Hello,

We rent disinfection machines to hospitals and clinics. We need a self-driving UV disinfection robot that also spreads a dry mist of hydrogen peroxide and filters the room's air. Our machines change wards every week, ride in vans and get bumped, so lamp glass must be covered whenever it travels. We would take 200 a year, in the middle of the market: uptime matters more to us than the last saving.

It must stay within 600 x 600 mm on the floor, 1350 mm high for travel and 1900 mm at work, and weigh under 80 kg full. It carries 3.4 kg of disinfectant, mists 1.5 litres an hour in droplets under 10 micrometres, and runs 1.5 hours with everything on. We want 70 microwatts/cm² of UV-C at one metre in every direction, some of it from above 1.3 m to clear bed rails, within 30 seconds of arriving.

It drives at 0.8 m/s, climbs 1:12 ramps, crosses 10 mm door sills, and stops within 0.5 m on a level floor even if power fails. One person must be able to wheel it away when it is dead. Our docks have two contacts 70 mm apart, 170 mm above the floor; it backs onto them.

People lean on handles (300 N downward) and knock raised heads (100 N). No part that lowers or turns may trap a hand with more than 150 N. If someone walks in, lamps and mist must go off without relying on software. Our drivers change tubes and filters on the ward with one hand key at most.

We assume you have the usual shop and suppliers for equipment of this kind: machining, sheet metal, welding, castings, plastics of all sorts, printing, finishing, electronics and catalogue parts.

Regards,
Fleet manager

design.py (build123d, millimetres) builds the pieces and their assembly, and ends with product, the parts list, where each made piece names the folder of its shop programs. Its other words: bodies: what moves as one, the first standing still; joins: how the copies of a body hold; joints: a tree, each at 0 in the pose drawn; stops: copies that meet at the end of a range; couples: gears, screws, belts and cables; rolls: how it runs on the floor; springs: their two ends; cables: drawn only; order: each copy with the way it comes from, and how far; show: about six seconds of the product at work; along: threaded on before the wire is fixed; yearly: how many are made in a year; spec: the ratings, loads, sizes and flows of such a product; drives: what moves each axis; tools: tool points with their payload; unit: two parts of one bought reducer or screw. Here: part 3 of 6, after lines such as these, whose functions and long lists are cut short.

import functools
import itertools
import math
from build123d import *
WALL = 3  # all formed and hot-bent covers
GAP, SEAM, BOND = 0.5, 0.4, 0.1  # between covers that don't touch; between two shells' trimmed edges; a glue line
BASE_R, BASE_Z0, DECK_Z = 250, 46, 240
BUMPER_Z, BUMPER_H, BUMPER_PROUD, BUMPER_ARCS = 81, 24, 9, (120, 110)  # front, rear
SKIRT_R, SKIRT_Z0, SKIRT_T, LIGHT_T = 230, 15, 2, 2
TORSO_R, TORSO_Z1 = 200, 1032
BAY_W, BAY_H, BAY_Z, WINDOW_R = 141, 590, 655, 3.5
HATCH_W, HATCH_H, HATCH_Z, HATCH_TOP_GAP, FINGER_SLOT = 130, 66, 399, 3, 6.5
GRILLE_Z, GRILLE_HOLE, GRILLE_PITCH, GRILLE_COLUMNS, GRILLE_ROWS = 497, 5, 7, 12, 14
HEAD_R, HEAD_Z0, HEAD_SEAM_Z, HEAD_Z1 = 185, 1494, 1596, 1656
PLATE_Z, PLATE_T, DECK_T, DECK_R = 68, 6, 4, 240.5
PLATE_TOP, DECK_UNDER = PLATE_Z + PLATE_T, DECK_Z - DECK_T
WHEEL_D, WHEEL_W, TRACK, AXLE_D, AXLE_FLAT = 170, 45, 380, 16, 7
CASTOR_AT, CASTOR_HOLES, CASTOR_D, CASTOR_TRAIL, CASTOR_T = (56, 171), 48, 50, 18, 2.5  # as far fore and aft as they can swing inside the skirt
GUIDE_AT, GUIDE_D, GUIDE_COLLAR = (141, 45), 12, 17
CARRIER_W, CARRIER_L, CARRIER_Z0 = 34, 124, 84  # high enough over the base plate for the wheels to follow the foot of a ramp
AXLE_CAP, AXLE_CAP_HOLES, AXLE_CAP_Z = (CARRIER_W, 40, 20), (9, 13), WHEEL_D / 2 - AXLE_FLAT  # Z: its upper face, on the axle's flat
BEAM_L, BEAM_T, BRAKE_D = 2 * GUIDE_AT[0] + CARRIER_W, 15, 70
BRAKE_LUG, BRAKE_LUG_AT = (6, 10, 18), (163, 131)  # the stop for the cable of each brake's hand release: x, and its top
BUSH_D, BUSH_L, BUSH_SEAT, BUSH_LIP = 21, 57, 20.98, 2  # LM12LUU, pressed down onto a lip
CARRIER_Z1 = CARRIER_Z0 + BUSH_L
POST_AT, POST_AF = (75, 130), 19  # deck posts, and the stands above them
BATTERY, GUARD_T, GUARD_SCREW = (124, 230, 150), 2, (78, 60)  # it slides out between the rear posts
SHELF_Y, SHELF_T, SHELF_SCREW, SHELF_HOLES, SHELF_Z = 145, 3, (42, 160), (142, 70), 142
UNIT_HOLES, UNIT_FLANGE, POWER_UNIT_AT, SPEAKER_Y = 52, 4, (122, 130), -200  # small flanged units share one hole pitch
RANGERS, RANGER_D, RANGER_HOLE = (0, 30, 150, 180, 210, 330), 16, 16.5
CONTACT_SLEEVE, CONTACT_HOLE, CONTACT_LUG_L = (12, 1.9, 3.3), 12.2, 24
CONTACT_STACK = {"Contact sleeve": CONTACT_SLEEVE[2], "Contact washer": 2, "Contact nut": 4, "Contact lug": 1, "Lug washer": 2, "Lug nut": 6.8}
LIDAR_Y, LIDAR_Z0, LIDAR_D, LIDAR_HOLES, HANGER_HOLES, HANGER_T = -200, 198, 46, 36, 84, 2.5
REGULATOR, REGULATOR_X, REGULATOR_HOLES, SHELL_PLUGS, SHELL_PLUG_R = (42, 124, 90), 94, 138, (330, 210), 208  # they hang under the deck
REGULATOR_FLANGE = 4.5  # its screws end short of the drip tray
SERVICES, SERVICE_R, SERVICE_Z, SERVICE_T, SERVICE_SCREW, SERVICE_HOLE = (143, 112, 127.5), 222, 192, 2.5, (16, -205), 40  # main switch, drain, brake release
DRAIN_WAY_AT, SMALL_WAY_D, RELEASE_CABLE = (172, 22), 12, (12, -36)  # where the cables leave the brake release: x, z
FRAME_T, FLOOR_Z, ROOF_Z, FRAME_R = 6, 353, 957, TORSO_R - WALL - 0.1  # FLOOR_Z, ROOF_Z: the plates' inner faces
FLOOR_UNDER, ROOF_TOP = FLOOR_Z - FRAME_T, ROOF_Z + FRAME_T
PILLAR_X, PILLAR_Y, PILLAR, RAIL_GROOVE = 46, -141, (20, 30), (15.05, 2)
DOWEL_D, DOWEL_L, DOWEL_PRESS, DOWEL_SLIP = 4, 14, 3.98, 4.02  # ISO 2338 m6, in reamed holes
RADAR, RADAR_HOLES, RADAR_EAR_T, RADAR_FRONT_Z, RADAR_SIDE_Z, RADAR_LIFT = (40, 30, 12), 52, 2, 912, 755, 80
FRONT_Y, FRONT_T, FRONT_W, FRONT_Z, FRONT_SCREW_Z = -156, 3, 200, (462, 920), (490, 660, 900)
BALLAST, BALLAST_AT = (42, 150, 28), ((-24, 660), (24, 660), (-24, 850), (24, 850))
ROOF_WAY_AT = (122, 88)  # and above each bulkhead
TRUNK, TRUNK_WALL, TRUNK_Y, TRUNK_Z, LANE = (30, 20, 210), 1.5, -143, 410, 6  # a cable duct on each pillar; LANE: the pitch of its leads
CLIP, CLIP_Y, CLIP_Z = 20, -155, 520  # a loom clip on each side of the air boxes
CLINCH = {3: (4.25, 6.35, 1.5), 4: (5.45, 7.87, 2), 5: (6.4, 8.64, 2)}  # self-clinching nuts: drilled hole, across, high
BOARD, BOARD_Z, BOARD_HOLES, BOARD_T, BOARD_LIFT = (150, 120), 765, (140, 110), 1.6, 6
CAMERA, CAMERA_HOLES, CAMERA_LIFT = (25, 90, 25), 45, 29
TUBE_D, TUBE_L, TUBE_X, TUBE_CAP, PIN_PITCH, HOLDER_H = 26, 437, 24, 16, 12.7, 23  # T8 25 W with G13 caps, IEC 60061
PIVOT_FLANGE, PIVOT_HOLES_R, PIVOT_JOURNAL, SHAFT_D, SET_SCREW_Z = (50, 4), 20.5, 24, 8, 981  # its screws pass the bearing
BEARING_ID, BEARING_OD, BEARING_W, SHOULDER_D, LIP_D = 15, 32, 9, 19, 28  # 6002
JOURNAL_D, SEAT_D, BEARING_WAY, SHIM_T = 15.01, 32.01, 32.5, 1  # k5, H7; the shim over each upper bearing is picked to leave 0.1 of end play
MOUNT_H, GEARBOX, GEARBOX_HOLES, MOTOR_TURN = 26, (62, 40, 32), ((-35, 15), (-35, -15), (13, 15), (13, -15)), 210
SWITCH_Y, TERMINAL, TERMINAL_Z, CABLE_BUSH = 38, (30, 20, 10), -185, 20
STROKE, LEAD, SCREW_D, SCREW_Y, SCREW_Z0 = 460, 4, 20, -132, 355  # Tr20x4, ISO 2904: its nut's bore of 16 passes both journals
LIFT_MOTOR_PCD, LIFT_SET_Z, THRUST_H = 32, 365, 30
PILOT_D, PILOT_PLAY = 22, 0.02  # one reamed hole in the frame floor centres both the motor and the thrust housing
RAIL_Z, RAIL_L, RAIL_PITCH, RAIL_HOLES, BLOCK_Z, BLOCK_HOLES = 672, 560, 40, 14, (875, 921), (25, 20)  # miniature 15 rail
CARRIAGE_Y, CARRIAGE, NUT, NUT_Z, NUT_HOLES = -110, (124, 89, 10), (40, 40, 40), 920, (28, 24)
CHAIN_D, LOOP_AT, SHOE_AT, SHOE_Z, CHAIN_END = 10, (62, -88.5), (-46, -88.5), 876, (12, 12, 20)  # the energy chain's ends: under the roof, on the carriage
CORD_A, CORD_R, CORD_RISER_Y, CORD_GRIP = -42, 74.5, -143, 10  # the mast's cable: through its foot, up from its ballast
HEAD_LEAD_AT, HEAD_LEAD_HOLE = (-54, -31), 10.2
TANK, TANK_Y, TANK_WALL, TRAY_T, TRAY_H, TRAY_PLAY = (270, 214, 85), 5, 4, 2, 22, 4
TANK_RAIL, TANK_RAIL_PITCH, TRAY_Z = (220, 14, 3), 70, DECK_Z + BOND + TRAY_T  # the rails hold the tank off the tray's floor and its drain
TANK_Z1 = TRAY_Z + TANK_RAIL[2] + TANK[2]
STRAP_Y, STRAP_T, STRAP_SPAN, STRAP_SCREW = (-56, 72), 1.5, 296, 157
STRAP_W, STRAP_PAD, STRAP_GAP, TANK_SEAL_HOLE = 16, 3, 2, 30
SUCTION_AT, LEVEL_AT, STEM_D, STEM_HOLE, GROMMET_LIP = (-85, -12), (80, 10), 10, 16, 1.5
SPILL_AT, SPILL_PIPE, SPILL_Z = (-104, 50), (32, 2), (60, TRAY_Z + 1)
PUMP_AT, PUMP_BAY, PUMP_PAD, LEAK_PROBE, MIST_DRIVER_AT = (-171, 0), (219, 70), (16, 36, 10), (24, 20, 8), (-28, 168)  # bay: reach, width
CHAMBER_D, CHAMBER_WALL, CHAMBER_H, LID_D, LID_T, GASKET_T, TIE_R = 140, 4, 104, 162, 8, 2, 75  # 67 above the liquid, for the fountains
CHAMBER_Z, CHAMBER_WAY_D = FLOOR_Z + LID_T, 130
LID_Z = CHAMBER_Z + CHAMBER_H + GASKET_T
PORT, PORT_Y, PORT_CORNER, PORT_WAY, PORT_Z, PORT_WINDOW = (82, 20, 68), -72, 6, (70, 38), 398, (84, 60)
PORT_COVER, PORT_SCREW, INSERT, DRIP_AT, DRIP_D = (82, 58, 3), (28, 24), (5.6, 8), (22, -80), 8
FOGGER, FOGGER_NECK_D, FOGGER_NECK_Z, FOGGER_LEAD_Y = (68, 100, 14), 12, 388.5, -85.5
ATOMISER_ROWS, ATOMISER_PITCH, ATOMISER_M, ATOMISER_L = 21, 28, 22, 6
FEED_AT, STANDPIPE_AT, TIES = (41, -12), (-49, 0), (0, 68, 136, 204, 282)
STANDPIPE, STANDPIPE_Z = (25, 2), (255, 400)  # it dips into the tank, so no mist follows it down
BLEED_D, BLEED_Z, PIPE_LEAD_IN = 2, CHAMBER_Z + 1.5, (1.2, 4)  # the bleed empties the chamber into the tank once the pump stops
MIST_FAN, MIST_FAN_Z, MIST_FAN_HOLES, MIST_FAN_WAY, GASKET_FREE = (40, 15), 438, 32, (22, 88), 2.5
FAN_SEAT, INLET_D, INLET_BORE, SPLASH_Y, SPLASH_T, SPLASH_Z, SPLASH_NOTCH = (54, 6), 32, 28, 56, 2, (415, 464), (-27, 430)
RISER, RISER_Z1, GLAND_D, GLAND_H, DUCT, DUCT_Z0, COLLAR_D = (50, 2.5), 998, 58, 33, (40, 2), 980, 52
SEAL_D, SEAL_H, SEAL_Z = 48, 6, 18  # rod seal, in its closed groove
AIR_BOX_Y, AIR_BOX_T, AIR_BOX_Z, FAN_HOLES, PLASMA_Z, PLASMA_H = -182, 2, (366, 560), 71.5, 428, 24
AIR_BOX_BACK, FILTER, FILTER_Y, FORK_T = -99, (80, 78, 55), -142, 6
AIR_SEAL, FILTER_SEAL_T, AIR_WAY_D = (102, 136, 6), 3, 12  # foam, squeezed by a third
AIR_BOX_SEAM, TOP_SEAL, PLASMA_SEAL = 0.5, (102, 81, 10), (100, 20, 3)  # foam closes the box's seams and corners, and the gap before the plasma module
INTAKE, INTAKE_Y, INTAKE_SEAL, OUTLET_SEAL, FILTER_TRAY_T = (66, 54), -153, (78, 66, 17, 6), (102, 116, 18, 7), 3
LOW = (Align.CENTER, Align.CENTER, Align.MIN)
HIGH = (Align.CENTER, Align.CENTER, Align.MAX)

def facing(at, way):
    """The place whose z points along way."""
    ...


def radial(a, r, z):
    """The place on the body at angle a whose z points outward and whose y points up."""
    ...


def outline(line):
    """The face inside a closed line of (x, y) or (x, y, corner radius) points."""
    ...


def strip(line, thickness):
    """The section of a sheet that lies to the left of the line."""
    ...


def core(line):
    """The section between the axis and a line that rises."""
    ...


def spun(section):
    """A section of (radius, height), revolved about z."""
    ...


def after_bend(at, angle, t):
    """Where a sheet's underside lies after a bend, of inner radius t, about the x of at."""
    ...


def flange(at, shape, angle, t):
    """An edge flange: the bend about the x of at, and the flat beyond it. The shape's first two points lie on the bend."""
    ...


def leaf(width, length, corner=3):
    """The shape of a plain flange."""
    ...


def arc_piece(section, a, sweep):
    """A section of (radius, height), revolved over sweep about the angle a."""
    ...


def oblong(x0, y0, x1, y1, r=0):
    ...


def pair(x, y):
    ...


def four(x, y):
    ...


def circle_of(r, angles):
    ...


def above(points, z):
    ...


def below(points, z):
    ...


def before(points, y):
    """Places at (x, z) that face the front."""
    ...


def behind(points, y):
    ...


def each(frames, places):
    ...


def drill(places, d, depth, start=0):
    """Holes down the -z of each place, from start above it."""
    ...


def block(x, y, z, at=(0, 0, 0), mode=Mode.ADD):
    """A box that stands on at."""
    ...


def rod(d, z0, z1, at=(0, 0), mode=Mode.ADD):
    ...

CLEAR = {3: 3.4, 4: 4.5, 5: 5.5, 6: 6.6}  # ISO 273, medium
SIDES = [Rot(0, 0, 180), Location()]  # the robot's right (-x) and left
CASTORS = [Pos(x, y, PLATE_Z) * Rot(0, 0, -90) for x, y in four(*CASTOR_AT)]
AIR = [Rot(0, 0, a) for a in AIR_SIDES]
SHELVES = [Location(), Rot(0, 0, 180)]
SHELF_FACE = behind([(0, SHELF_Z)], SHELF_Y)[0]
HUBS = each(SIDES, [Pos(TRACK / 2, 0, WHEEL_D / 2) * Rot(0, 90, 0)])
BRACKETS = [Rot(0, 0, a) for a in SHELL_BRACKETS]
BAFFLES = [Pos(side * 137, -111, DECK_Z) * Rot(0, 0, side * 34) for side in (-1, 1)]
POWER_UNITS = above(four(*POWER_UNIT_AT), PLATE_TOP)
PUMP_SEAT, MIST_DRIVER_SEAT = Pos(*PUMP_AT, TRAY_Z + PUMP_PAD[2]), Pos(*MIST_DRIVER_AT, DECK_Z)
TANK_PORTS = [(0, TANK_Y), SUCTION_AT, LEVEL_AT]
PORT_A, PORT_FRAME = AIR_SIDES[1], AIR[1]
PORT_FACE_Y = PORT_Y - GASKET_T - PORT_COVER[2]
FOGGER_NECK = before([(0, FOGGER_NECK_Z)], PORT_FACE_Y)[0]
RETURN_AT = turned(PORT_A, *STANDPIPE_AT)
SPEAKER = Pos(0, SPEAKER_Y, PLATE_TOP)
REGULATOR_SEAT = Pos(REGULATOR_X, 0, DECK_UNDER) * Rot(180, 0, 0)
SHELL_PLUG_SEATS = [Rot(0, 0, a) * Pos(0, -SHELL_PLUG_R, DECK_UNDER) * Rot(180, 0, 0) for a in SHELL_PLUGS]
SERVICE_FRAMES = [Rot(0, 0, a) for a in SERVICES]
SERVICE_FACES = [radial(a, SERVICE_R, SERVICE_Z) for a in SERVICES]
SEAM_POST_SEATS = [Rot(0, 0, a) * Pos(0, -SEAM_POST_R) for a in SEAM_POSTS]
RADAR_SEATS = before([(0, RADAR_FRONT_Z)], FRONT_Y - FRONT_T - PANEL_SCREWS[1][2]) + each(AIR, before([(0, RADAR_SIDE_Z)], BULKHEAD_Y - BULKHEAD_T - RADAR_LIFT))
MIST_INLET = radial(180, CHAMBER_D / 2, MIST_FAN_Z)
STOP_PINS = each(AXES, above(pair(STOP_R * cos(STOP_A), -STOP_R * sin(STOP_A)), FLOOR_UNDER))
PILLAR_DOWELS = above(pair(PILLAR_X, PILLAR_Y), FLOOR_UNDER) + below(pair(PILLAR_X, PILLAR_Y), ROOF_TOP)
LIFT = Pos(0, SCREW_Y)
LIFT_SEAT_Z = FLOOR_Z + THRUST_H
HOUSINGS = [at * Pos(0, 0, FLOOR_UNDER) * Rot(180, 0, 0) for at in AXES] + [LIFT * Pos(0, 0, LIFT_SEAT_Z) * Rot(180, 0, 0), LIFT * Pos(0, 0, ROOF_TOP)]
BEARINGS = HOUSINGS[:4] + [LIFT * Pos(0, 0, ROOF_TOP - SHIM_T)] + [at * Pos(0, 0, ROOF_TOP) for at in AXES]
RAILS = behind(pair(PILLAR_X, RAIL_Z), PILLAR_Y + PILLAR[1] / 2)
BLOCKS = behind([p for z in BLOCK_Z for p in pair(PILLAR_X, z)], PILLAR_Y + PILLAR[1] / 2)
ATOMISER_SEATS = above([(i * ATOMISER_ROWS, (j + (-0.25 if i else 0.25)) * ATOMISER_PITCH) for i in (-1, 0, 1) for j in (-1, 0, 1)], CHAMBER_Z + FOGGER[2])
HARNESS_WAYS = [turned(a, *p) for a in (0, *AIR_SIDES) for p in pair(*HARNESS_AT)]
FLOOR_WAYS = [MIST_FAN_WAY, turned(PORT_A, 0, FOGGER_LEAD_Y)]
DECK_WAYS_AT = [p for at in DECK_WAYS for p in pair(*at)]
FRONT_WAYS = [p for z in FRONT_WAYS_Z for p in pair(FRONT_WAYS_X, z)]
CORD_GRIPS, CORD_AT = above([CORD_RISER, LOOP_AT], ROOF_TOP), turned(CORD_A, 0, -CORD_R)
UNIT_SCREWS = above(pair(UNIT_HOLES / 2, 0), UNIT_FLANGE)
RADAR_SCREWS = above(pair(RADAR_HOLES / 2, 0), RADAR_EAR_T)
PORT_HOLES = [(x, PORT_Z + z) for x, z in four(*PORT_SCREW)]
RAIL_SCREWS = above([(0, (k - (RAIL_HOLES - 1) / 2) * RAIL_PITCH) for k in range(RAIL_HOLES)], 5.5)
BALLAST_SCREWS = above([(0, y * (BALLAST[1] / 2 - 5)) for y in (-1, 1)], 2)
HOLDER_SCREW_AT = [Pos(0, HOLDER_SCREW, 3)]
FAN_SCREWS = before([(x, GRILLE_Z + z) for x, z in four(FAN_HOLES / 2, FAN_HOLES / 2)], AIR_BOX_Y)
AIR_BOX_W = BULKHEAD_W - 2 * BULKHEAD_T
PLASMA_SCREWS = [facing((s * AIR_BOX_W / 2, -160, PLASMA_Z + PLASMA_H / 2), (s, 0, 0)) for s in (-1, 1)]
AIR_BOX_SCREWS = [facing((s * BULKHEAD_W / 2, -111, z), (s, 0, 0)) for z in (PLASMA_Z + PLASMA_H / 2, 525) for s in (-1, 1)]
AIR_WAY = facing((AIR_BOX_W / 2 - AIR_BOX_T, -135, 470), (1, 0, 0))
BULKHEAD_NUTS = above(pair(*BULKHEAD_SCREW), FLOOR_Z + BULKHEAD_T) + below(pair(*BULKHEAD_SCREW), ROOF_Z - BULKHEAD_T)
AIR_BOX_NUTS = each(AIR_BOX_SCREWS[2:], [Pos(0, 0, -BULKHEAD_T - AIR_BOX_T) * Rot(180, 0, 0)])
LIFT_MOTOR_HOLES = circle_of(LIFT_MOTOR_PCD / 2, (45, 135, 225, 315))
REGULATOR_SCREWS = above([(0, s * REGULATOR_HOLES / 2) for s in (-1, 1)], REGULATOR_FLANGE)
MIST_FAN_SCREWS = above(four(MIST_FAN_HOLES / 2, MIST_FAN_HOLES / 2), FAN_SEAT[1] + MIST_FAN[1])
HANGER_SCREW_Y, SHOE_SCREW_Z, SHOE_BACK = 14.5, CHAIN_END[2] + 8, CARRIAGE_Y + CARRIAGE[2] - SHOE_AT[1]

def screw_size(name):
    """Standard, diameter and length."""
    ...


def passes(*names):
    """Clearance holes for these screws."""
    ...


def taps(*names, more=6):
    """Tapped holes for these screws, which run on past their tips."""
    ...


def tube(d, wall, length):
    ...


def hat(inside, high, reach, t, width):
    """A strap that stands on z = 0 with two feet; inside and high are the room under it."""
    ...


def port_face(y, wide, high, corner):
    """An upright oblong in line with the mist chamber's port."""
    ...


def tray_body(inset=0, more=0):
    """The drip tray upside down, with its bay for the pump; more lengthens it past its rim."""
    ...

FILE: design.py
def make_drip_tray():
    with BuildPart() as tray:
        add(tray_body())
        add(tray_body(TRAY_T, 1), mode=Mode.SUBTRACT)
        drill([Pos(SPILL_AT[0], TANK_Y - SPILL_AT[1], TRAY_H)], SPILL_PIPE[0] + 0.1, TRAY_T + 1)
    return tray.part


def make_spill_pipe():
    return tube(*SPILL_PIPE, SPILL_Z[1] - SPILL_Z[0])


def make_tank_rail():
    long, wide, t = TANK_RAIL
    with BuildPart() as rail:
        extrude(oblong(-long / 2, -wide / 2, long / 2, wide / 2, 3), t)
    return rail.part


def make_pump_pad():
    """Bonded into the tray, so that no screw pierces its floor."""
    long, wide, t = PUMP_PAD
    with BuildPart() as pad:
        extrude(oblong(-long / 2, -wide / 2, long / 2, wide / 2, 3), t)
        drill([Pos(0, 0, t)], 4, t)
    return pad.part


def make_tank_strap():
    with BuildPart() as strap:
        add(hat(STRAP_SPAN, TANK_Z1 + STRAP_GAP - DECK_Z, STRAP_SCREW + 9, STRAP_T, STRAP_W))
        drill(above(pair(STRAP_SCREW, 0), STRAP_T), CLEAR[4], STRAP_T)
    return strap.part


def make_chamber_floor():
    with BuildPart() as floor:
        rod(LID_D, FLOOR_Z, CHAMBER_Z)
        split(bisect_by=Plane(radial(PORT_A, GASKET_T - PORT_Y, 0)), keep=Keep.BOTTOM)
        drill([Pos(*RETURN_AT, CHAMBER_Z)], STANDPIPE[0] + 0.1, LID_T)
        drill([PORT_FRAME * Pos(*FEED_AT, CHAMBER_Z)], STEM_D, LID_T)
        passes("Tie rod")
    return floor.part


def port_outline(play=0):
    """The port frame from the front, standing on y = 0."""
    x, top, r = PORT[0] / 2 + play, PORT[2] + play, PORT_CORNER + play
    return outline([(-x, 0), (x, 0), (x, top, r), (-x, top, r)])


def make_chamber_wall():
    """The notch for the port frame faces -y."""
    with BuildPart() as wall:
        add(tube(CHAMBER_D, CHAMBER_WALL, CHAMBER_H))
        extrude(Plane.XZ * port_outline(BOND), CHAMBER_D, dir=(0, -1, 0), mode=Mode.SUBTRACT)
        drill([Rot(0, 0, -PORT_A) * Pos(0, 0, -CHAMBER_Z) * MIST_INLET], INLET_D + 0.1, 10, 1)
    return wall.part


def make_port_frame():
    with BuildPart() as frame:
        extrude(Pos(0, PORT_Y, CHAMBER_Z) * (Plane.XZ * port_outline()), PORT[1], dir=(0, 1, 0))
        extrude(port_face(PORT_Y, *PORT_WAY, 1), PORT[1], dir=(0, 1, 0), mode=Mode.SUBTRACT)
        drill(before(PORT_HOLES, PORT_Y), INSERT[0], INSERT[1] + 2)
    return frame.part


def make_port_gasket():
    with BuildPart() as gasket:
        extrude(port_face(0, *PORT_COVER[:2], 5), GASKET_FREE, dir=(0, 1, 0))
        extrude(port_face(0, *PORT_WAY, 1), GASKET_FREE, dir=(0, 1, 0), mode=Mode.SUBTRACT)
        drill(before(PORT_HOLES, 0), 4.1, GASKET_FREE)
    return gasket.part


def make_port_cover():
    wide, high, t = PORT_COVER
    with BuildPart() as cover:
        extrude(port_face(PORT_FACE_Y, wide, high, 5), t, dir=(0, 1, 0))
        drill(before(PORT_HOLES, PORT_FACE_Y), CLEAR[4], t)
        drill([FOGGER_NECK], FOGGER_NECK_D + 0.5, t)
    return cover.part


FAN_SEAT_LINE = [(INLET_D / 2 - 0.5, -7.5), (INLET_D / 2, -7), (INLET_D / 2, 0), (FAN_SEAT[0] / 2, 0), (FAN_SEAT[0] / 2, FAN_SEAT[1])]


def make_fan_seat():
    """The carrier air comes in through the chamber's side, behind the splash plate."""
    with BuildPart() as seat:
        add(spun(core(FAN_SEAT_LINE)))
        rod(INLET_BORE, -8, FAN_SEAT[1], mode=Mode.SUBTRACT)
        drill(MIST_FAN_SCREWS, 3, FAN_SEAT[1] + MIST_FAN[1])
    return seat.part


def make_splash_plate():
    """Keeps the fountains out of the fan, and turns its air down onto the liquid. Its notch passes the port frame."""
    x, (z0, z1), (notch_x, notch_z) = math.floor(10 * math.sqrt((CHAMBER_D / 2 - CHAMBER_WALL) ** 2 - SPLASH_Y ** 2)) / 10, SPLASH_Z, SPLASH_NOTCH
    with BuildPart() as plate:
        extrude(Pos(0, SPLASH_Y) * (Plane.XZ * outline([(notch_x, z0), (x, z0), (x, z1), (-x, z1), (-x, notch_z), (notch_x, notch_z, 1)])), SPLASH_T, dir=(0, -1, 0))
    return plate.part


def lid_plan():
    """Round, with an ear for each tie rod, so that the mast's gussets pass it."""
    with BuildSketch() as plan:
        Circle(CHAMBER_D / 2)
        for a in TIES:
            add(Rot(0, 0, a) * oblong(-7, -LID_D / 2, 7, -CHAMBER_D / 2 + 8, 4))
    return plan.face()


def make_chamber_gasket():
    with BuildPart() as gasket:
        extrude(lid_plan(), GASKET_FREE, dir=(0, 0, 1))
        rod(CHAMBER_D - 2 * CHAMBER_WALL - 4, 0, GASKET_FREE, mode=Mode.SUBTRACT)
        drill(above(circle_of(TIE_R, TIES), GASKET_FREE), 4.1, GASKET_FREE)
    return gasket.part


def make_chamber_lid():
    with BuildPart() as lid:
        extrude(Pos(0, 0, LID_Z) * lid_plan(), LID_T, dir=(0, 0, 1))
        drill(above([(0, 0)], LID_Z + LID_T), RISER[0] + 0.1, LID_T)
        passes("Tie rod")
    return lid.part


def nosed_pipe(d, wall, length):
    """A pipe whose lower end has a lead-in for a seal."""
    return spun(outline([(d / 2 - wall, 0), (d / 2 - PIPE_LEAD_IN[0], 0), (d / 2, PIPE_LEAD_IN[1]), (d / 2, length), (d / 2 - wall, length)]))


def make_standpipe():
    with BuildPart() as pipe:
        add(nosed_pipe(*STANDPIPE, STANDPIPE_Z[1] - STANDPIPE_Z[0]))
        drill([radial(270, STANDPIPE[0] / 2, BLEED_Z - STANDPIPE_Z[0])], BLEED_D, STANDPIPE[1] + 1, 1)
    return pipe.part


def make_riser():
    return tube(*RISER, RISER_Z1 - LID_Z)


def make_mist_duct():
    return nosed_pipe(*DUCT, HEAD_Z0 + WALL - DUCT_Z0)


def make_duct_collar():
    return tube(COLLAR_D, (COLLAR_D - DUCT[0] - 0.1) / 2, 12)


# The gland caps the riser, and carries the lip seal that the duct slides in. Its mouth is a funnel, which stands at the top of the lowered mast.
GLAND_BORE = [(RISER[0] / 2 + 0.05, 0), (RISER[0] / 2 + 0.05, 12), (DUCT[0] / 2 + 0.4, 12), (DUCT[0] / 2 + 0.4, SEAL_Z - 1), (DUCT[0] / 2 + 1, SEAL_Z),
              (SEAL_D / 2 - 1.5, SEAL_Z), (SEAL_D / 2 - 1.5, SEAL_Z + SEAL_H + 2), (GLAND_D / 2 - 2, GLAND_H)]
GROOVE_H = SEAL_H + 0.2
GLAND_LINE = [(GLAND_D / 2, 0), (GLAND_D / 2, GLAND_H - 1), (GLAND_D / 2 - 1, GLAND_H)]


def make_duct_gland():
    with BuildPart() as gland:
        add(spun(outline(GLAND_LINE + GLAND_BORE[::-1])))
        rod(SEAL_D, SEAL_Z, SEAL_Z + GROOVE_H, mode=Mode.SUBTRACT)
    return gland.part


# ---- Air
def make_air_box():
    t, (z0, z1) = AIR_BOX_T, AIR_BOX_Z
    half, deep = AIR_BOX_W / 2 - 2 * t, AIR_BOX_BACK - AIR_BOX_Y - 2 * t
    face = Pos(0, AIR_BOX_Y) * Rot(-90, 0, 0) * Rot(0, 0, 180)  # x runs against the robot's, y up, z inward
    with BuildPart() as box:
        extrude(face * oblong(-half, PLASMA_Z, half, z1 - 2 * t), t, dir=(0, 1, 0))
        top = [(half - 1, 0), (half - 1, 2), (half + t - AIR_BOX_SEAM, 2), (half + t - AIR_BOX_SEAM, deep)]
        add(flange(face * Pos(0, z1 - 2 * t), [(1 - half, 0), *top, *((-x, y) for x, y in top[:0:-1])], 90, t))
        for side in (-1, 1):
            edge = face * Pos(side * half, 0) * Rot(0, 0, -side * 90)
            wall = [(PLASMA_Z, 0), (z1 - 2 * t, 0), (z1 - 2 * t, 2), (z1, 2), (z1, deep), (z0 + 2 * t, deep), (z0 + 2 * t, 2), (PLASMA_Z, 2)]
            add(flange(edge, [(-side * z, y) for z, y in wall], 90, t))
            runner = after_bend(edge, 90, t) * Pos(-side * (z0 + 2 * t), deep / 2 + 1) * Rot(0, 0, -side * 90)
            add(flange(runner, leaf(deep - 2, 8), 90, t))
        drill(before([(0, GRILLE_Z)], AIR_BOX_Y), 76, t)
        drill(FAN_SCREWS + PLASMA_SCREWS, CLEAR[4], t)
        drill(AIR_BOX_SCREWS[:2], CLEAR[4], 6)
        drill(AIR_BOX_NUTS, CLINCH[4][0], t)
        drill([AIR_WAY], AIR_WAY_D, 0, t)
    return box.part


HATCH_ARC = round(2 * math.degrees(math.asin((HATCH_W / 2 - GAP) / TORSO_R)), 1)


def make_filter_hatch():
    top = HATCH_Z + HATCH_H / 2
    with BuildPart() as hatch:
        add(arc_piece(oblong(TORSO_R - WALL, top - HATCH_H + GAP, TORSO_R, top - HATCH_TOP_GAP), 0, HATCH_ARC))
        add(arc_piece(oblong(TORSO_R - 10, top - FINGER_SLOT, TORSO_R + 10, top), 0, 24), mode=Mode.SUBTRACT)  # fingertips hook behind its edge
        fillet(hatch.edges().filter_by(lambda e: abs(e.length - WALL) < 0.01 and abs(e.center().X) > 60), WINDOW_R - GAP)
    return hatch.part


def make_filter_fork():
    """Two of them hold the filter to its hatch. The prongs stand clear of the filter, and spring out behind the air box's walls;
    their barbs are ramped at 35 degrees both ways, for a pull of about 10 N."""
    out, snug, (front, back) = AIR_BOX_W / 2 - AIR_BOX_T - 0.3, FILTER[0] / 2 + 0.6, (FILTER_Y + s * (FILTER[1] / 2 + 0.6) for s in (-1, 1))
    inside, tip = FILTER[0] / 2 + 3.5, AIR_BOX_BACK + 3.5
    prong = [(snug, front), (snug, front + 4), (inside, front + 7), (inside, back), (snug - 5, back), (snug - 5, tip), (out - 0.4, tip),
             (out + 1.1, AIR_BOX_BACK + 1.3), (out, AIR_BOX_BACK - 0.3), (out, -210)]
    with BuildPart() as fork:
        with BuildSketch():
            Circle(TORSO_R - WALL)
            add(outline([(-x, y) for x, y in prong] + prong[::-1]), mode=Mode.INTERSECT)
        extrude(amount=FORK_T)
    return fork.part


def make_filter_tray():
    """The drawer's floor: it carries the filter, and slides on the air box's runners, over the intake's seal."""
    half = AIR_BOX_W / 2 - 2 * AIR_BOX_T - 0.5
    with BuildPart() as tray:
        with BuildSketch():
            Circle(TORSO_R - WALL)
            add(oblong(-half, -210, half, AIR_BOX_BACK - 1, 3), mode=Mode.INTERSECT)
            with Locations((0, INTAKE_Y + 1)):
                RectangleRounded(INTAKE[0], INTAKE[1] - 4, 3, mode=Mode.SUBTRACT)
        extrude(amount=FILTER_TRAY_T)
    return tray.part


# ---- Bought parts, to their catalogue sizes
HEADS = {"ISO4762": {3: (5.5, 3, 2.5), 4: (7, 4, 3), 5: (8.5, 5, 4), 6: (10, 6, 5)},  # across, high, key
         "ISO7380": {3: (5.7, 1.65, 2), 4: (7.6, 2.2, 2.5), 5: (9.5, 2.75, 3), 6: (10.5, 3.3, 4)}}


def make_screw(name):
    return screw(*screw_size(name))


@functools.cache
def screw(standard, m, length):
    across, high, key = HEADS[standard][m] if standard in HEADS else (0, 0, m / 2)
    with BuildPart() as part:
        rod(m, -length, 0)
        if standard == "ISO4762":
            rod(across, 0, high)
        elif standard == "ISO7380":
            with Locations((0, 0, 0)):
                Cone(across / 2, 0.7 * key, high, align=LOW)
        elif standard == "ISO10642":
            Cone(m / 2, 1.12 * m, 0.62 * m, align=HIGH)
        if standard != "ROD":
            with BuildSketch(Plane.XY.offset(high)):
                RegularPolygon(key / 2, 6, major_radius=False)
            extrude(amount=-0.35 * m, mode=Mode.SUBTRACT)
    return part.part


def make_hub_stator():
    """The fixed axle of a hub motor with its windings and its brake; z runs outward from the wheel's middle."""
    face = GUIDE_AT[0] + CARRIER_W / 2 - TRACK / 2
    with BuildPart() as stator:
        rod(AXLE_D - 0.04, face - CARRIER_W - 2, face)
        with Locations((AXLE_FLAT + 2, 0, face)):  # the flat for the cap
            Box(4, AXLE_D, CARRIER_W + 2, align=HIGH, mode=Mode.SUBTRACT)
        rod(24, face, 18)
        rod(124, -14, 14)
        rod(BRAKE_D, -26, -14)  # the brake's magnet and springs
        with Locations((WHEEL_D / 2 - BRAKE_LUG_AT[1] + BRAKE_LUG[2] / 2, 0, BRAKE_LUG_AT[0] - TRACK / 2)):
            Box(*BRAKE_LUG[::-1])
    return stator.part


def make_hub_wheel():
    with BuildPart() as wheel:
        r, w = WHEEL_D / 2, WHEEL_W / 2
        add(spun(outline([(BRAKE_D / 2 + 0.2, -w), (58, -w), (60, 2 - w), (66, 2 - w), (68, -w), (r, -w, 12), (r, w, 12), (68, w), (66, w - 2), (60, w - 2), (58, w), (0, w),
                          (0, 18.1), (12.05, 18.1), (12.05, 14.2), (62.5, 14.2), (62.5, -14.2), (BRAKE_D / 2 + 0.2, -14.2)])))
    return wheel.part

def make_castor_plate():
    with BuildPart() as plate:
        extrude(oblong(-30, -30, 30, 30, 5), CASTOR_T, dir=(0, 0, -1))
        drill(above(four(CASTOR_HOLES / 2, CASTOR_HOLES / 2), 0), CLEAR[5], CASTOR_T)
        rod(36, -5.6, -2)  # upper race
        rod(8, -12.2, -2)  # king pin
        rod(11, -14, -12.2)
    return plate.part


def make_castor_fork():
    axle = CASTOR_D / 2 - PLATE_Z
    with BuildPart() as fork:
        extrude(Plane.YZ * strip([(14.5, -60), (14.5, -10, 5), (-14.5, -10, 5), (-14.5, -60)], 2), 50, both=True)
        extrude(Plane.XZ * outline([(20, -9), (-20, -9), (-CASTOR_TRAIL - 11, axle - 8, 7), (7 - CASTOR_TRAIL, axle - 8, 7), (20, -18)]), 20, both=True, mode=Mode.INTERSECT)
        rod(40, -10, -5.8)  # lower race
        rod(8.2, -13, 0, mode=Mode.SUBTRACT)
        with Locations(Pos(-CASTOR_TRAIL, 0, axle) * Rot(90, 0, 0)):
            Cylinder(3, 35)
    return fork.part


def make_castor_wheel():
    with BuildPart() as wheel:
        with Locations(Pos(-CASTOR_TRAIL, 0, CASTOR_D / 2 - PLATE_Z) * Rot(90, 0, 0)):
            Cylinder(CASTOR_D / 2, 20)
            fillet(wheel.edges().filter_by(GeomType.CIRCLE), 3)
            Cylinder(7.4, 24.6)
            Cylinder(3.1, 30, mode=Mode.SUBTRACT)
    return wheel.part


def make_ball_bush():
    return tube(BUSH_D, (BUSH_D - GUIDE_D) / 2, BUSH_L)


def make_bearing_outer():
    return tube(BEARING_OD, 5.5, BEARING_W)


def make_bearing_inner():
    return tube(20.4, (20.4 - BEARING_ID) / 2, BEARING_W)


def make_spacer(length, m):
    return tube(2 * m, (2 * m - m - 0.2) / 2, length)


def make_standoff(length, m):
    """Hexagon standoff: a stud below, a tapped hole above."""
    with BuildPart() as standoff:
        with BuildSketch():
            RegularPolygon(0.9 * m, 6, major_radius=False)
        extrude(amount=length)
        rod(m, -6, 0)
        rod(m, length - 10, length, mode=Mode.SUBTRACT)
    return standoff.part


def make_nut(m, across, high):
    with BuildPart() as nut:
        with BuildSketch():
            RegularPolygon(across / 2, 6, major_radius=False)
            Circle(m / 2, mode=Mode.SUBTRACT)
        extrude(amount=high)
    return nut.part


def make_battery():
    with BuildPart() as battery:
        block(*BATTERY)
        fillet(battery.edges(), 4)
        block(40, 16, 20, (0, BATTERY[1] / 2 + 6, 70))  # its socket: plus, minus and charge
    return battery.part


def shelf_unit(high, deep):
    """A finned box on a flange, for the electronics shelf."""
    with BuildPart() as unit:
        block(SHELF_HOLES[0] + 10, high, 3)
        block(SHELF_HOLES[0] - 10, high, deep - 6)
        with GridLocations(10, 0, 13, 1):
            Box(3, high, deep, align=LOW)
        drill(above(four(SHELF_HOLES[0] / 2, SHELF_HOLES[1] / 2), 3), CLEAR[3], 3)
    return unit.part


def make_computer():
    return shelf_unit(116, 48)


def make_wheel_driver():
    return shelf_unit(90, 26)


def flanged_unit(long, wide, high):
    with BuildPart() as unit:
        block(UNIT_HOLES + 12, wide, UNIT_FLANGE)
        block(long, wide, high)
        fillet(unit.edges().group_by(Axis.Z)[-1], 2)
        drill(UNIT_SCREWS, 9, 0, high)
        drill(UNIT_SCREWS, CLEAR[4], UNIT_FLANGE)
    return unit.part


def make_converter():
    return flanged_unit(42, 44, 50)


def make_regulator():
    wide, long, high = REGULATOR
    with BuildPart() as regulator:
        block(wide, REGULATOR_HOLES + 12, REGULATOR_FLANGE)
        block(wide - 12, long, high)
        with GridLocations(0, 10, 1, 13):
            Box(wide, 3, high, align=LOW)
        drill(REGULATOR_SCREWS, CLEAR[4], REGULATOR_FLANGE)
    return regulator.part


def make_shell_plug():
    """A latched plug in its flanged socket."""
    with BuildPart() as plug:
        add(flanged_unit(42, 22, 20))
        block(38, 16, 14, (0, 17, 3))
        block(10, 12, 2, (0, 15, 17))
    return plug.part


def make_main_switch():
    """Its neck comes through the panel, whose face is z = 0, from behind."""
    with BuildPart() as switch:
        block(44, 44, 34, (0, 0, -SERVICE_T - 34))
        fillet(switch.edges().filter_by(Axis.Z), 6)
        rod(22, -SERVICE_T, 8)
        rod(12.2, -6, 8, mode=Mode.SUBTRACT)
    return switch.part


def make_main_key():
    with BuildPart() as key:
        rod(12, -5.9, 10)
        block(6, 19, 12, (0, 0, 9))
    return key.part


def make_drain_coupling():
    with BuildPart() as coupling:
        add(make_panel_stud(28, 22, 14))
        rod(18, 4, 18)
        rod(5, -26, -14)  # hose barb
        rod(10, 6, 18, mode=Mode.SUBTRACT)  # the drain hose's plug opens its valve
    return coupling.part


def make_release_body():
    """A drum in it draws both brakes' cables; its neck comes through the panel, whose face is z = 0, from behind."""
    with BuildPart() as body:
        rod(40, -SERVICE_T - 28, -SERVICE_T)
        for at in pair(RELEASE_CABLE[0], 0):  # the cables' adjusters
            rod(8, RELEASE_CABLE[1], -SERVICE_T, at)
        rod(22, -SERVICE_T, 8)
        rod(12.2, -6, 8, mode=Mode.SUBTRACT)
    return body.part


def make_leak_probe():
    with BuildPart() as probe:
        block(*LEAK_PROBE)
        block(LEAK_PROBE[0] / 2, LEAK_PROBE[1], 0.5, mode=Mode.SUBTRACT)  # the gap under its electrodes
    return probe.part


def make_contact_lug():
    t = CONTACT_STACK["Contact lug"]
    with BuildPart() as ring:
        rod(16, 0, t)
        block(6, CONTACT_LUG_L - 8, t, (0, CONTACT_LUG_L / 2 - 4, 0))
        with Locations(behind([(0, -2)], CONTACT_LUG_L)):  # crimp barrel
            Cylinder(2.8, 10, align=HIGH)
        rod(8.4, 0, t, mode=Mode.SUBTRACT)
    return ring.part


def make_cable_duct():
    with BuildPart() as duct:
        block(*TRUNK)
        block(TRUNK[0] - 2 * TRUNK_WALL, TRUNK[1] - 2 * TRUNK_WALL, TRUNK[2], mode=Mode.SUBTRACT)
    return duct.part


def make_loom_clip():
    with BuildPart() as clip:
        block(CLIP, CLIP, 2)
        block(CLIP, 8, CLIP)
        block(CLIP - 4, 8, CLIP - 4, (0, 0, 2), Mode.SUBTRACT)
    return clip.part


def make_radar():
    """It looks along z, through the shell."""
    with BuildPart() as radar:
        block(*RADAR)
        block(RADAR_HOLES + 10, 10, RADAR_EAR_T)
        drill(RADAR_SCREWS, CLEAR[3], RADAR_EAR_T)
    return radar.part


def make_chain_hanger():
    """The energy chain's fixed end, which hangs from z = 0."""
    with BuildPart() as hanger:
        block(*CHAIN_END, (0, 0, -CHAIN_END[2]))
        block(CHAIN_END[0], HANGER_SCREW_Y + 6, 8, (0, HANGER_SCREW_Y / 2 + 3, -8))
        rod(6, -CHAIN_END[2], 0, mode=Mode.SUBTRACT)
        drill([Pos(0, HANGER_SCREW_Y)], 4, 8)
    return hanger.part


def make_chain_shoe():
    """Its moving end, with the cable's grip."""
    thick = -SHOE_BACK - CHAIN_END[1] / 2
    with BuildPart() as shoe:
        block(*CHAIN_END)
        block(CHAIN_END[0], thick, SHOE_SCREW_Z + 8, (0, SHOE_BACK + thick / 2, 0))
        rod(6, 0, CHAIN_END[2], mode=Mode.SUBTRACT)
        drill(behind([(0, SHOE_SCREW_Z)], -CHAIN_END[1] / 2), CLEAR[4], thick)
    return shoe.part


def make_dowel():
    with BuildPart() as dowel:
        rod(DOWEL_D, 0, DOWEL_L)
        chamfer(dowel.edges().filter_by(GeomType.CIRCLE), 0.4)
    return dowel.part


def make_fuse_block():
    return flanged_unit(42, 36, 40)


def make_contactor():
    with BuildPart() as contactor:
        add(flanged_unit(40, 40, 20))
        rod(40, 0, 58)
    return contactor.part


def make_speaker():
    with BuildPart() as speaker:
        add(flanged_unit(42, 36, 22))
        Cone(16, 6, 6, align=LOW, mode=Mode.SUBTRACT)
    return speaker.part


def make_mist_driver():
    return flanged_unit(100, 46, 40)


def make_pump():
    with BuildPart() as pump:
        add(flanged_unit(42, 42, 22))
        rod(40, 0, 52)
        with Locations(*above(pair(10, 0), 52)):  # hose barbs
            Cylinder(2.5, 10, align=LOW)
    return pump.part


def make_lidar():
    with BuildPart() as lidar:
        block(50, 50, 36)
        fillet(lidar.edges().filter_by(Axis.Z), 4)
        rod(LIDAR_D, 36, 70)
        fillet(lidar.edges().group_by(Axis.Z)[-1], 3)
        drill(below(pair(LIDAR_HOLES / 2, 0), 0), 3, 6)
    return lidar.part


def make_ranger():
    with BuildPart() as ranger:
        rod(RANGER_D + 4, 0, 1)
        rod(RANGER_D, -20, 0)
    return ranger.part


def make_panel_stud(head, m, length):
    """A charging contact or socket that a nut holds in a wall."""
    with BuildPart() as stud:
        rod(head, 0, 4)
        chamfer(stud.edges().group_by(Axis.Z)[-1], 1)
        rod(m, -length, 0)
    return stud.part


def make_bumper(arc):
    r, z0, z1 = BASE_R + BUMPER_PROUD, BUMPER_Z - BUMPER_H / 2, BUMPER_Z + BUMPER_H / 2
    return arc_piece(outline([(BASE_R, z0), (r, z0 + 1, 4), (r, z1 - 1, 4), (BASE_R, z1)]), 0, arc)


def make_floor_light():
    return arc_piece(oblong(SKIRT_R - SKIRT_T - LIGHT_T, SKIRT_Z0 + 2, SKIRT_R - SKIRT_T, SKIRT_Z0 + 12), 0, 110)


def make_uv_tube():
    with BuildPart() as lamp:
        Cylinder(TUBE_D / 2, TUBE_L - 2 * TUBE_CAP)
        Cylinder(TUBE_D / 2 - 0.8, TUBE_L)
        with Locations(*pair(PIN_PITCH / 2, 0)):
            Cylinder(1.2, TUBE_L + 14)
    return lamp.part


def make_lamp_holder():
    """G13: the pins go down the slot and turn a quarter in the ring groove. Its face is y = 0."""
    with BuildPart() as holder:
        extrude(Plane.XZ * outline([(-12, 0), (12, 0), (12, HOLDER_H + 12, 11.9), (-12, HOLDER_H + 12, 11.9)]), 10, dir=(0, 1, 0))
        block(24, 14, 3, (0, -7, 0))
        with BuildSketch(Plane.XZ):  # the pins' groove, with its sprung contacts
            with Locations((0, HOLDER_H)):
                Circle(PIN_PITCH / 2 + 1.25)
                Circle(PIN_PITCH / 2 - 1.25, mode=Mode.SUBTRACT)
        extrude(amount=-7.5, mode=Mode.SUBTRACT)
        block(3, 15, 30, (0, 0, HOLDER_H - PIN_PITCH / 2), Mode.SUBTRACT)
        drill(HOLDER_SCREW_AT, CLEAR[3], 3)
    return holder.part


def make_lamp_terminal():
    with BuildPart() as terminal:
        block(*TERMINAL)
        chamfer(terminal.edges().group_by(Axis.Z)[-1], 1)
    return terminal.part


def make_grommet(t, hole, wide=None, bore=None, barb=4):
    """For a round hole, or an upright slot, in a wall from z = 0 to t."""
    with BuildPart() as grommet:
        for z0, z1, more, mode in (0, t, 0, Mode.ADD), (-GROMMET_LIP, 0, barb, Mode.ADD), (t, t + GROMMET_LIP, 4, Mode.ADD), (-2, t + 2, bore - hole if bore else -3, Mode.SUBTRACT):
            with BuildSketch(Plane.XY.offset(z0)):
                SlotOverall(hole + more, wide + more, rotation=90) if wide else Circle((hole + more) / 2)
            extrude(amount=z1 - z0, mode=mode)
    return grommet.part


def make_cord_grip():
    with BuildPart() as grip:
        with BuildSketch():
            RegularPolygon(6, 6, major_radius=False)
        extrude(amount=14)
        rod(CORD_GRIP, -6, 0)
        rod(5.2, -6, 14, mode=Mode.SUBTRACT)
    return grip.part


def make_clinch_nut(m):
    """Its shank is pressed into the sheet below z = 0."""
    hole, across, high = CLINCH[m]
    with BuildPart() as nut:
        rod(across, 0, high)
        rod(hole, -1.4, 0)
        rod(m, -1.4, high, mode=Mode.SUBTRACT)
    return nut.part


def make_foam(wide, high, t, rim=0):
    """A pad at its free thickness, or a frame with this rim."""
    with BuildPart() as foam:
        block(wide, high, t)
        if rim:
            block(wide - 2 * rim, high - 2 * rim, t, mode=Mode.SUBTRACT)
    return foam.part


def make_outlet_seal():
    with BuildPart() as seal:
        add(make_foam(*OUTLET_SEAL))
        with Locations(Pos(0, 0, AIR_BOX_Y) * Rot(90, 0, 0)):
            Cylinder(TORSO_R - WALL + 1, 2 * OUTLET_SEAL[1], mode=Mode.INTERSECT)
    return seal.part


def make_cassette_motor():
    long, wide, high = GEARBOX
    with BuildPart() as motor:
        block(long, wide, high, (20 - long / 2, 0, 0))
        fillet(motor.edges().filter_by(Axis.Z), 3)
        with Locations(facing((20 - long, 0, high / 2), (-1, 0, 0))):
            Cylinder(high / 2, 58, align=LOW)
        drill(above(GEARBOX_HOLES, high), 4.4, high)
        rod(SHAFT_D + 0.1, 0, 12, mode=Mode.SUBTRACT)
    return motor.part


def motor_shaft(length):
    """Stands out along -z, with its flat toward +x."""
    with BuildPart() as shaft:
        rod(SHAFT_D - 0.02, -length, 11.9)
        block(2, SHAFT_D, length - 2, (SHAFT_D / 2, 0, -length), Mode.SUBTRACT)
    return shaft.part


def make_lift_motor():
    """Hangs from its face along +z."""
    with BuildPart() as motor:
        rod(42, 0, 41.5)
        rod(41, 41.5, 108.5)
        rod(36, 108.5, 120)  # encoder
        rod(PILOT_D - PILOT_PLAY, -2.5, 0)
        rod(SHAFT_D + 0.1, -3, 12, mode=Mode.SUBTRACT)
        drill(below(LIFT_MOTOR_HOLES, 0), 4, 8)
    return motor.part


def make_lead_screw():
    with BuildPart() as lead:
        rod(SCREW_D, LIFT_SEAT_Z, ROOF_TOP - SHIM_T)
        rod(JOURNAL_D, SCREW_Z0, ROOF_TOP + BEARING_W + 1)
        rod(SHAFT_D, SCREW_Z0, SCREW_Z0 + 18, mode=Mode.SUBTRACT)
        drill([radial(45, BEARING_ID / 2, LIFT_SET_Z)], 4, BEARING_ID / 2, 1)
    return lead.part


def make_lead_nut():
    with BuildPart() as nut:
        with Locations((0, CARRIAGE_Y - NUT[1] / 2, NUT_Z)):
            Box(*NUT)
        rod(SCREW_D + 0.1, NUT_Z - NUT[2], NUT_Z + NUT[2], (0, SCREW_Y), Mode.SUBTRACT)
        taps("Nut screw", more=2)
    return nut.part


def rail_section(play):
    half = [(7.5, 0), (7.5, 4.5), (6.3, 5.8), (6.3, 6.8), (7.5, 8), (7.5, 10)]
    half = [(x + play, z + play * (z == 10)) for x, z in half]
    return Plane.XZ * outline(half + [(-x, z) for x, z in half[::-1]])


def make_rail():
    with BuildPart() as rail:
        extrude(rail_section(0), RAIL_L / 2, both=True)
        drill(RAIL_SCREWS, 3.5, 6)
        drill(RAIL_SCREWS, 6, 0, 5)
    return rail.part


def make_rail_block():
    with BuildPart() as slider:
        block(32, 42, 12, (0, 0, 4))
        extrude(rail_section(0.05), 30, both=True, mode=Mode.SUBTRACT)
        drill(above(four(BLOCK_HOLES[0] / 2, BLOCK_HOLES[1] / 2), 16), 3, 5)
    return slider.part


def make_buffer(d, high, stud=0):
    with BuildPart() as buffer:
        rod(d, 0, high)
        if stud:
            rod(stud, -FRAME_T, 0)
    return buffer.part


def make_proximity_switch():
    with BuildPart() as switch:
        rod(8, 0, 30)
        rod(6, 30, 34)
    return switch.part


def make_rack_unit():
    wide, long, high = BALLAST
    with BuildPart() as unit:
        block(wide, long, 2)
        block(wide, long - 22, high)
        fillet(unit.edges().filter_by(Axis.Y).group_by(Axis.Z)[-1], 3)
        drill(BALLAST_SCREWS, CLEAR[3], 2)
    return unit.part


def make_depth_camera():
    with BuildPart() as camera:
        with BuildSketch():
            SlotOverall(CAMERA[1], CAMERA[0], rotation=90)
        extrude(amount=CAMERA[2])
        drill(above([(0, y) for y in (-28, -10, 12, 30)], CAMERA[2]), 9, 0.6)  # lenses
        drill(below([(0, s * CAMERA_HOLES / 2) for s in (-1, 1)], 0), 3, 4)
    return camera.part


def make_button_body(collar, high, deep):
    with BuildPart() as body:
        rod(collar, 0, high)
        rod(22, -12, 0)
        rod(20, -deep, -12)
        rod(16.2, -7, high, mode=Mode.SUBTRACT)
    return body.part


def make_stop_head():
    with BuildPart() as head:
        rod(40, 8, 20)
        fillet(head.edges().group_by(Axis.Z)[-1], 7)
        rod(16, -3, 8)
    return head.part


def make_power_key():
    with BuildPart() as key:
        rod(16, -4, 3)
    return key.part


def make_atomiser_block():
    """Lies on the chamber's floor. Its neck, which is also its handle, is sealed into the port's cover and ends in its socket."""
    front = -FOGGER[1] / 2
    with BuildPart() as body:
        block(*FOGGER, (0, 0, CHAMBER_Z))
        fillet(body.edges().filter_by(Axis.Z), 8)
        block(16, 12, FOGGER_NECK_Z + FOGGER_NECK_D / 2 + 1 - CHAMBER_Z, (0, front + 6, CHAMBER_Z))
        with Locations(FOGGER_NECK * Pos(0, 0, 10)):
            Cylinder(FOGGER_NECK_D / 2, front - PORT_FACE_Y + 10, align=HIGH)
        with Locations(FOGGER_NECK * Pos(0, 0, -PORT_COVER[2])):  # the collar with the seal
            Cylinder(9, 4, align=HIGH)
        drill(ATOMISER_SEATS, ATOMISER_M, ATOMISER_L)
    return body.part


def make_atomiser():
    """A disc in its screw ring, which a key turns out from above."""
    with BuildPart() as atomiser:
        rod(ATOMISER_M + 2, 0, 2)
        rod(ATOMISER_M, -ATOMISER_L, 0)
        rod(17, -2, 2, mode=Mode.SUBTRACT)  # down to the disc
        block(ATOMISER_M + 2, 3, 1, (0, 0, 1), Mode.SUBTRACT)
    return atomiser.part


def make_atomiser_plug():
    """Angled, with its cable toward -y."""
    with BuildPart() as plug:
        rod(16, 3.5, 15)
        with Locations(Pos(0, 0, PORT_FACE_Y - FOGGER_LEAD_Y) * Rot(90, 0, 0)):
            Cylinder(4, 14, align=LOW)
        rod(FOGGER_NECK_D, 3.5, 11, mode=Mode.SUBTRACT)
    return plug.part


def make_elbow(length, high, barbs, hose=6):
    """A hose fitting whose head swivels on its hexagon, with barbs toward these angles; its stem is a dip tube if long."""
    with BuildPart() as elbow:
        with BuildSketch():
            RegularPolygon(7, 6, major_radius=False)
        extrude(amount=3)
        rod(13, 0, high + 5)
        rod(STEM_D, -length, 0)
        for d_barb, mode in (hose - 1, Mode.ADD), (hose - 3, Mode.SUBTRACT):
            with Locations(*[radial(a, 0, high) for a in barbs]):
                Cylinder(d_barb / 2, 22, align=LOW, mode=mode)
        rod(hose - 2, -length, high + 3, mode=Mode.SUBTRACT)
    return elbow.part


def make_level_switch():
    with BuildPart() as switch:
        rod(20, 0, 12)
        rod(STEM_D, 10 - TANK[2], 0)
    return switch.part


def make_fan(size, deep, pitch, hole):
    with BuildPart() as fan:
        extrude(oblong(-size / 2, -size / 2, size / 2, size / 2, 3), deep)
        rod(size - 4, 0, deep, mode=Mode.SUBTRACT)
        rod(0.45 * size, 0, deep)
        with Locations((0, 0, deep / 2)):
            with PolarLocations(0.345 * size, 5):  # blades and struts
                Box(0.3 * size, 1.5, 0.6 * deep, rotation=(40, 0, 0))
        drill(above(four(pitch / 2, pitch / 2), deep), hole, deep)
    return fan.part


def make_plasma_module():
    with BuildPart() as plasma:
        extrude(Pos(0, 0, PLASMA_Z) * oblong(AIR_BOX_T - AIR_BOX_W / 2, AIR_BOX_Y + AIR_BOX_T + 2, AIR_BOX_W / 2 - AIR_BOX_T, AIR_BOX_BACK), PLASMA_H)
        with Locations((0, FILTER_Y, PLASMA_Z)):
            with GridLocations(10, 0, 7, 1):  # air passes between the electrodes
                Box(8, 66, PLASMA_H, align=LOW, mode=Mode.SUBTRACT)
        drill(PLASMA_SCREWS + AIR_BOX_SCREWS[:2], 4, 12)
    return plasma.part


def make_filter():
    with BuildPart() as pleats:
        block(*FILTER)
        with Locations((0, 0, 4)):
            with GridLocations(8, 0, 9, 1):
                Box(4, FILTER[1] - 10, FILTER[2], align=LOW, mode=Mode.SUBTRACT)
    return pleats.part


def make_control_board():
    with BuildPart() as board:
        extrude(oblong(-BOARD[0] / 2, -BOARD[1] / 2, BOARD[0] / 2, BOARD[1] / 2, 2), BOARD_T)
        drill(above(four(BOARD_HOLES[0] / 2, BOARD_HOLES[1] / 2), BOARD_T), 3.2, BOARD_T)
    return board.part


# ---- Where the copies stand
PLACES = {
    "Base plate": [Location()],
    "Skirt": [Location()],
    "Floor light": SHELVES,
    "Castor plate": CASTORS,
    "Castor fork": CASTORS,
    "Castor wheel": CASTORS,
    "Guide post": each(SIDES, above([(GUIDE_AT[0], -GUIDE_AT[1]), GUIDE_AT], PLATE_TOP)),
    "Wheel carrier": each(SIDES, [Pos(GUIDE_AT[0], 0)]),
    "Ball bush": each(SIDES, above([(GUIDE_AT[0], -GUIDE_AT[1]), GUIDE_AT], CARRIER_Z0 + BUSH_LIP)),
    "Wheel spring": each(SIDES, above([(GUIDE_AT[0], -GUIDE_AT[1]), GUIDE_AT], CARRIER_Z1)),
    "Axle cap": each(SIDES, [Pos(GUIDE_AT[0], 0, AXLE_CAP_Z - AXLE_CAP[2])]),
    "Axle beam": [Location()],
    "Hub stator": HUBS,
    "Hub wheel": HUBS,
    "Deck post": above(four(*POST_AT), PLATE_TOP),
    "Battery": [Pos(0, 0, PLATE_TOP)],
    "Battery pad": each(SHELVES, before([(0, PLATE_TOP + 30)], SHELF_Y - SHELF_T)),
    "Battery guard": each(SIDES, [Pos(0, 0, PLATE_TOP)]),
    "Electronics shelf": SHELVES,
    "Computer": [SHELVES[0] * SHELF_FACE],
    "Wheel driver": [SHELVES[1] * SHELF_FACE],
    "Converter": POWER_UNITS[3:],
    "Fuse block": POWER_UNITS[2:3],
    "Branch fuses": POWER_UNITS[1:2],
    "Contactor": POWER_UNITS[:1],
    "Speaker": [SPEAKER],
    "Shell bracket": BRACKETS,
    "Deck": [Location()],
    "Deck grommet": above(DECK_WAYS_AT, DECK_UNDER),
    "Drain grommet": above([DRAIN_WAY_AT], DECK_UNDER),
    "Regulator": [REGULATOR_SEAT],
    "Shell plug": SHELL_PLUG_SEATS,
    "Service bracket": SERVICE_FRAMES,
    "Main switch": SERVICE_FACES[:1],
    "Main key": SERVICE_FACES[:1],
    "Drain coupling": SERVICE_FACES[1:2],
    "Release body": SERVICE_FACES[2:],
    "Release key": SERVICE_FACES[2:],
    "Service nut": [SERVICE_FACES[0], SERVICE_FACES[1] * Pos(0, 0, -SERVICE_T - 3), SERVICE_FACES[2]],
    "Lidar": [Pos(0, LIDAR_Y, LIDAR_Z0)],
    "Lidar hanger": below([(0, LIDAR_Y)], DECK_UNDER),
    "Lidar hood": [Location()],
    "Slot baffle": BAFFLES,
    "Torso stand": above(four(*POST_AT), DECK_Z),
    "Drip tray": below([(0, TANK_Y)], DECK_Z + BOND + TRAY_H),
    "Tank rail": above([(0, TANK_Y + k * TANK_RAIL_PITCH) for k in (-1, 0, 1)], TRAY_Z),
    "Tank": [Pos(0, TANK_Y, TANK_Z1 - TANK[2] / 2)],
    "Tank strap": above([(0, y) for y in STRAP_Y], DECK_Z),
    "Strap pad": above([(0, y) for y in STRAP_Y], TANK_Z1 + STRAP_GAP - STRAP_PAD),
    "Tank seal": above([RETURN_AT], TANK_Z1 - TANK_WALL),
    "Stem seal": above(TANK_PORTS, TANK_Z1 - TANK_WALL),
    "Overflow": above(TANK_PORTS[:1], TANK_Z1 + GROMMET_LIP),
    "Spill pipe": above([SPILL_AT], SPILL_Z[0]),
    "Suction lance": above([SUCTION_AT], TANK_Z1 + GROMMET_LIP),
    "Level switch": above([LEVEL_AT], TANK_Z1 + GROMMET_LIP),
    "Pump": [PUMP_SEAT],
    "Pump pad": each([PUMP_SEAT], above(pair(UNIT_HOLES / 2, 0), -PUMP_PAD[2])),
    "Leak probe": above([PUMP_AT], TRAY_Z),
    "Mist driver": [MIST_DRIVER_SEAT],
    "Frame floor": [Location()],
    "Frame grommet": above(HARNESS_WAYS, FLOOR_UNDER) + above(pair(*ROOF_WAY_AT), ROOF_Z),
    "Floor grommet": above(FLOOR_WAYS, FLOOR_UNDER),
    "Cable duct": above(pair(PILLAR_X + (PILLAR[0] + TRUNK[0]) / 2, TRUNK_Y), TRUNK_Z),
    "Loom clip": each(AIR, [Pos(s * AIR_BOX_W / 2, CLIP_Y, CLIP_Z) * radial(90 * s, 0, 0) for s in (-1, 1)]),
    "Pillar": above(pair(PILLAR_X, PILLAR_Y), 0),
    "Pillar dowel": PILLAR_DOWELS,
    "Stop pin": STOP_PINS,
    "Seam post": SEAM_POST_SEATS,
    "Bulkhead": AIR,
    "Bulkhead nut": each(AIR, BULKHEAD_NUTS),
    "Frame roof": [Location()],
    "Front plate": [Location()],
    "Slot grommet": before(FRONT_WAYS, FRONT_Y),
    "Cord grip": CORD_GRIPS + above([HEAD_LEAD_AT], HEAD_Z0 + WALL),
    "Chain hanger": above([LOOP_AT], ROOF_Z),
    "Chain shoe": above([SHOE_AT], SHOE_Z),
    "Radar": RADAR_SEATS,
    "Radar standoff": each(RADAR_SEATS[1:], above(pair(RADAR_HOLES / 2, 0), -RADAR_LIFT)),
    "Bearing housing": HOUSINGS[:3] + HOUSINGS[4:],
    "Thrust housing": [LIFT * Pos(0, 0, FLOOR_Z)],
    "Bearing outer": BEARINGS,
    "Bearing inner": BEARINGS,
    "Bearing shim": each(BEARINGS[4:], [Pos(0, 0, BEARING_W)]),
    "Lift motor": [LIFT * Pos(0, 0, FLOOR_UNDER) * Rot(180, 0, 0)],
    "Lift motor shaft": [LIFT * Pos(0, 0, FLOOR_UNDER) * Rot(0, 0, -45) * Rot(180, 0, 0)],
    "Lead screw": [LIFT],
    "Lead nut": [Location()],
    "Rail": RAILS,
    "Rail block": BLOCKS,
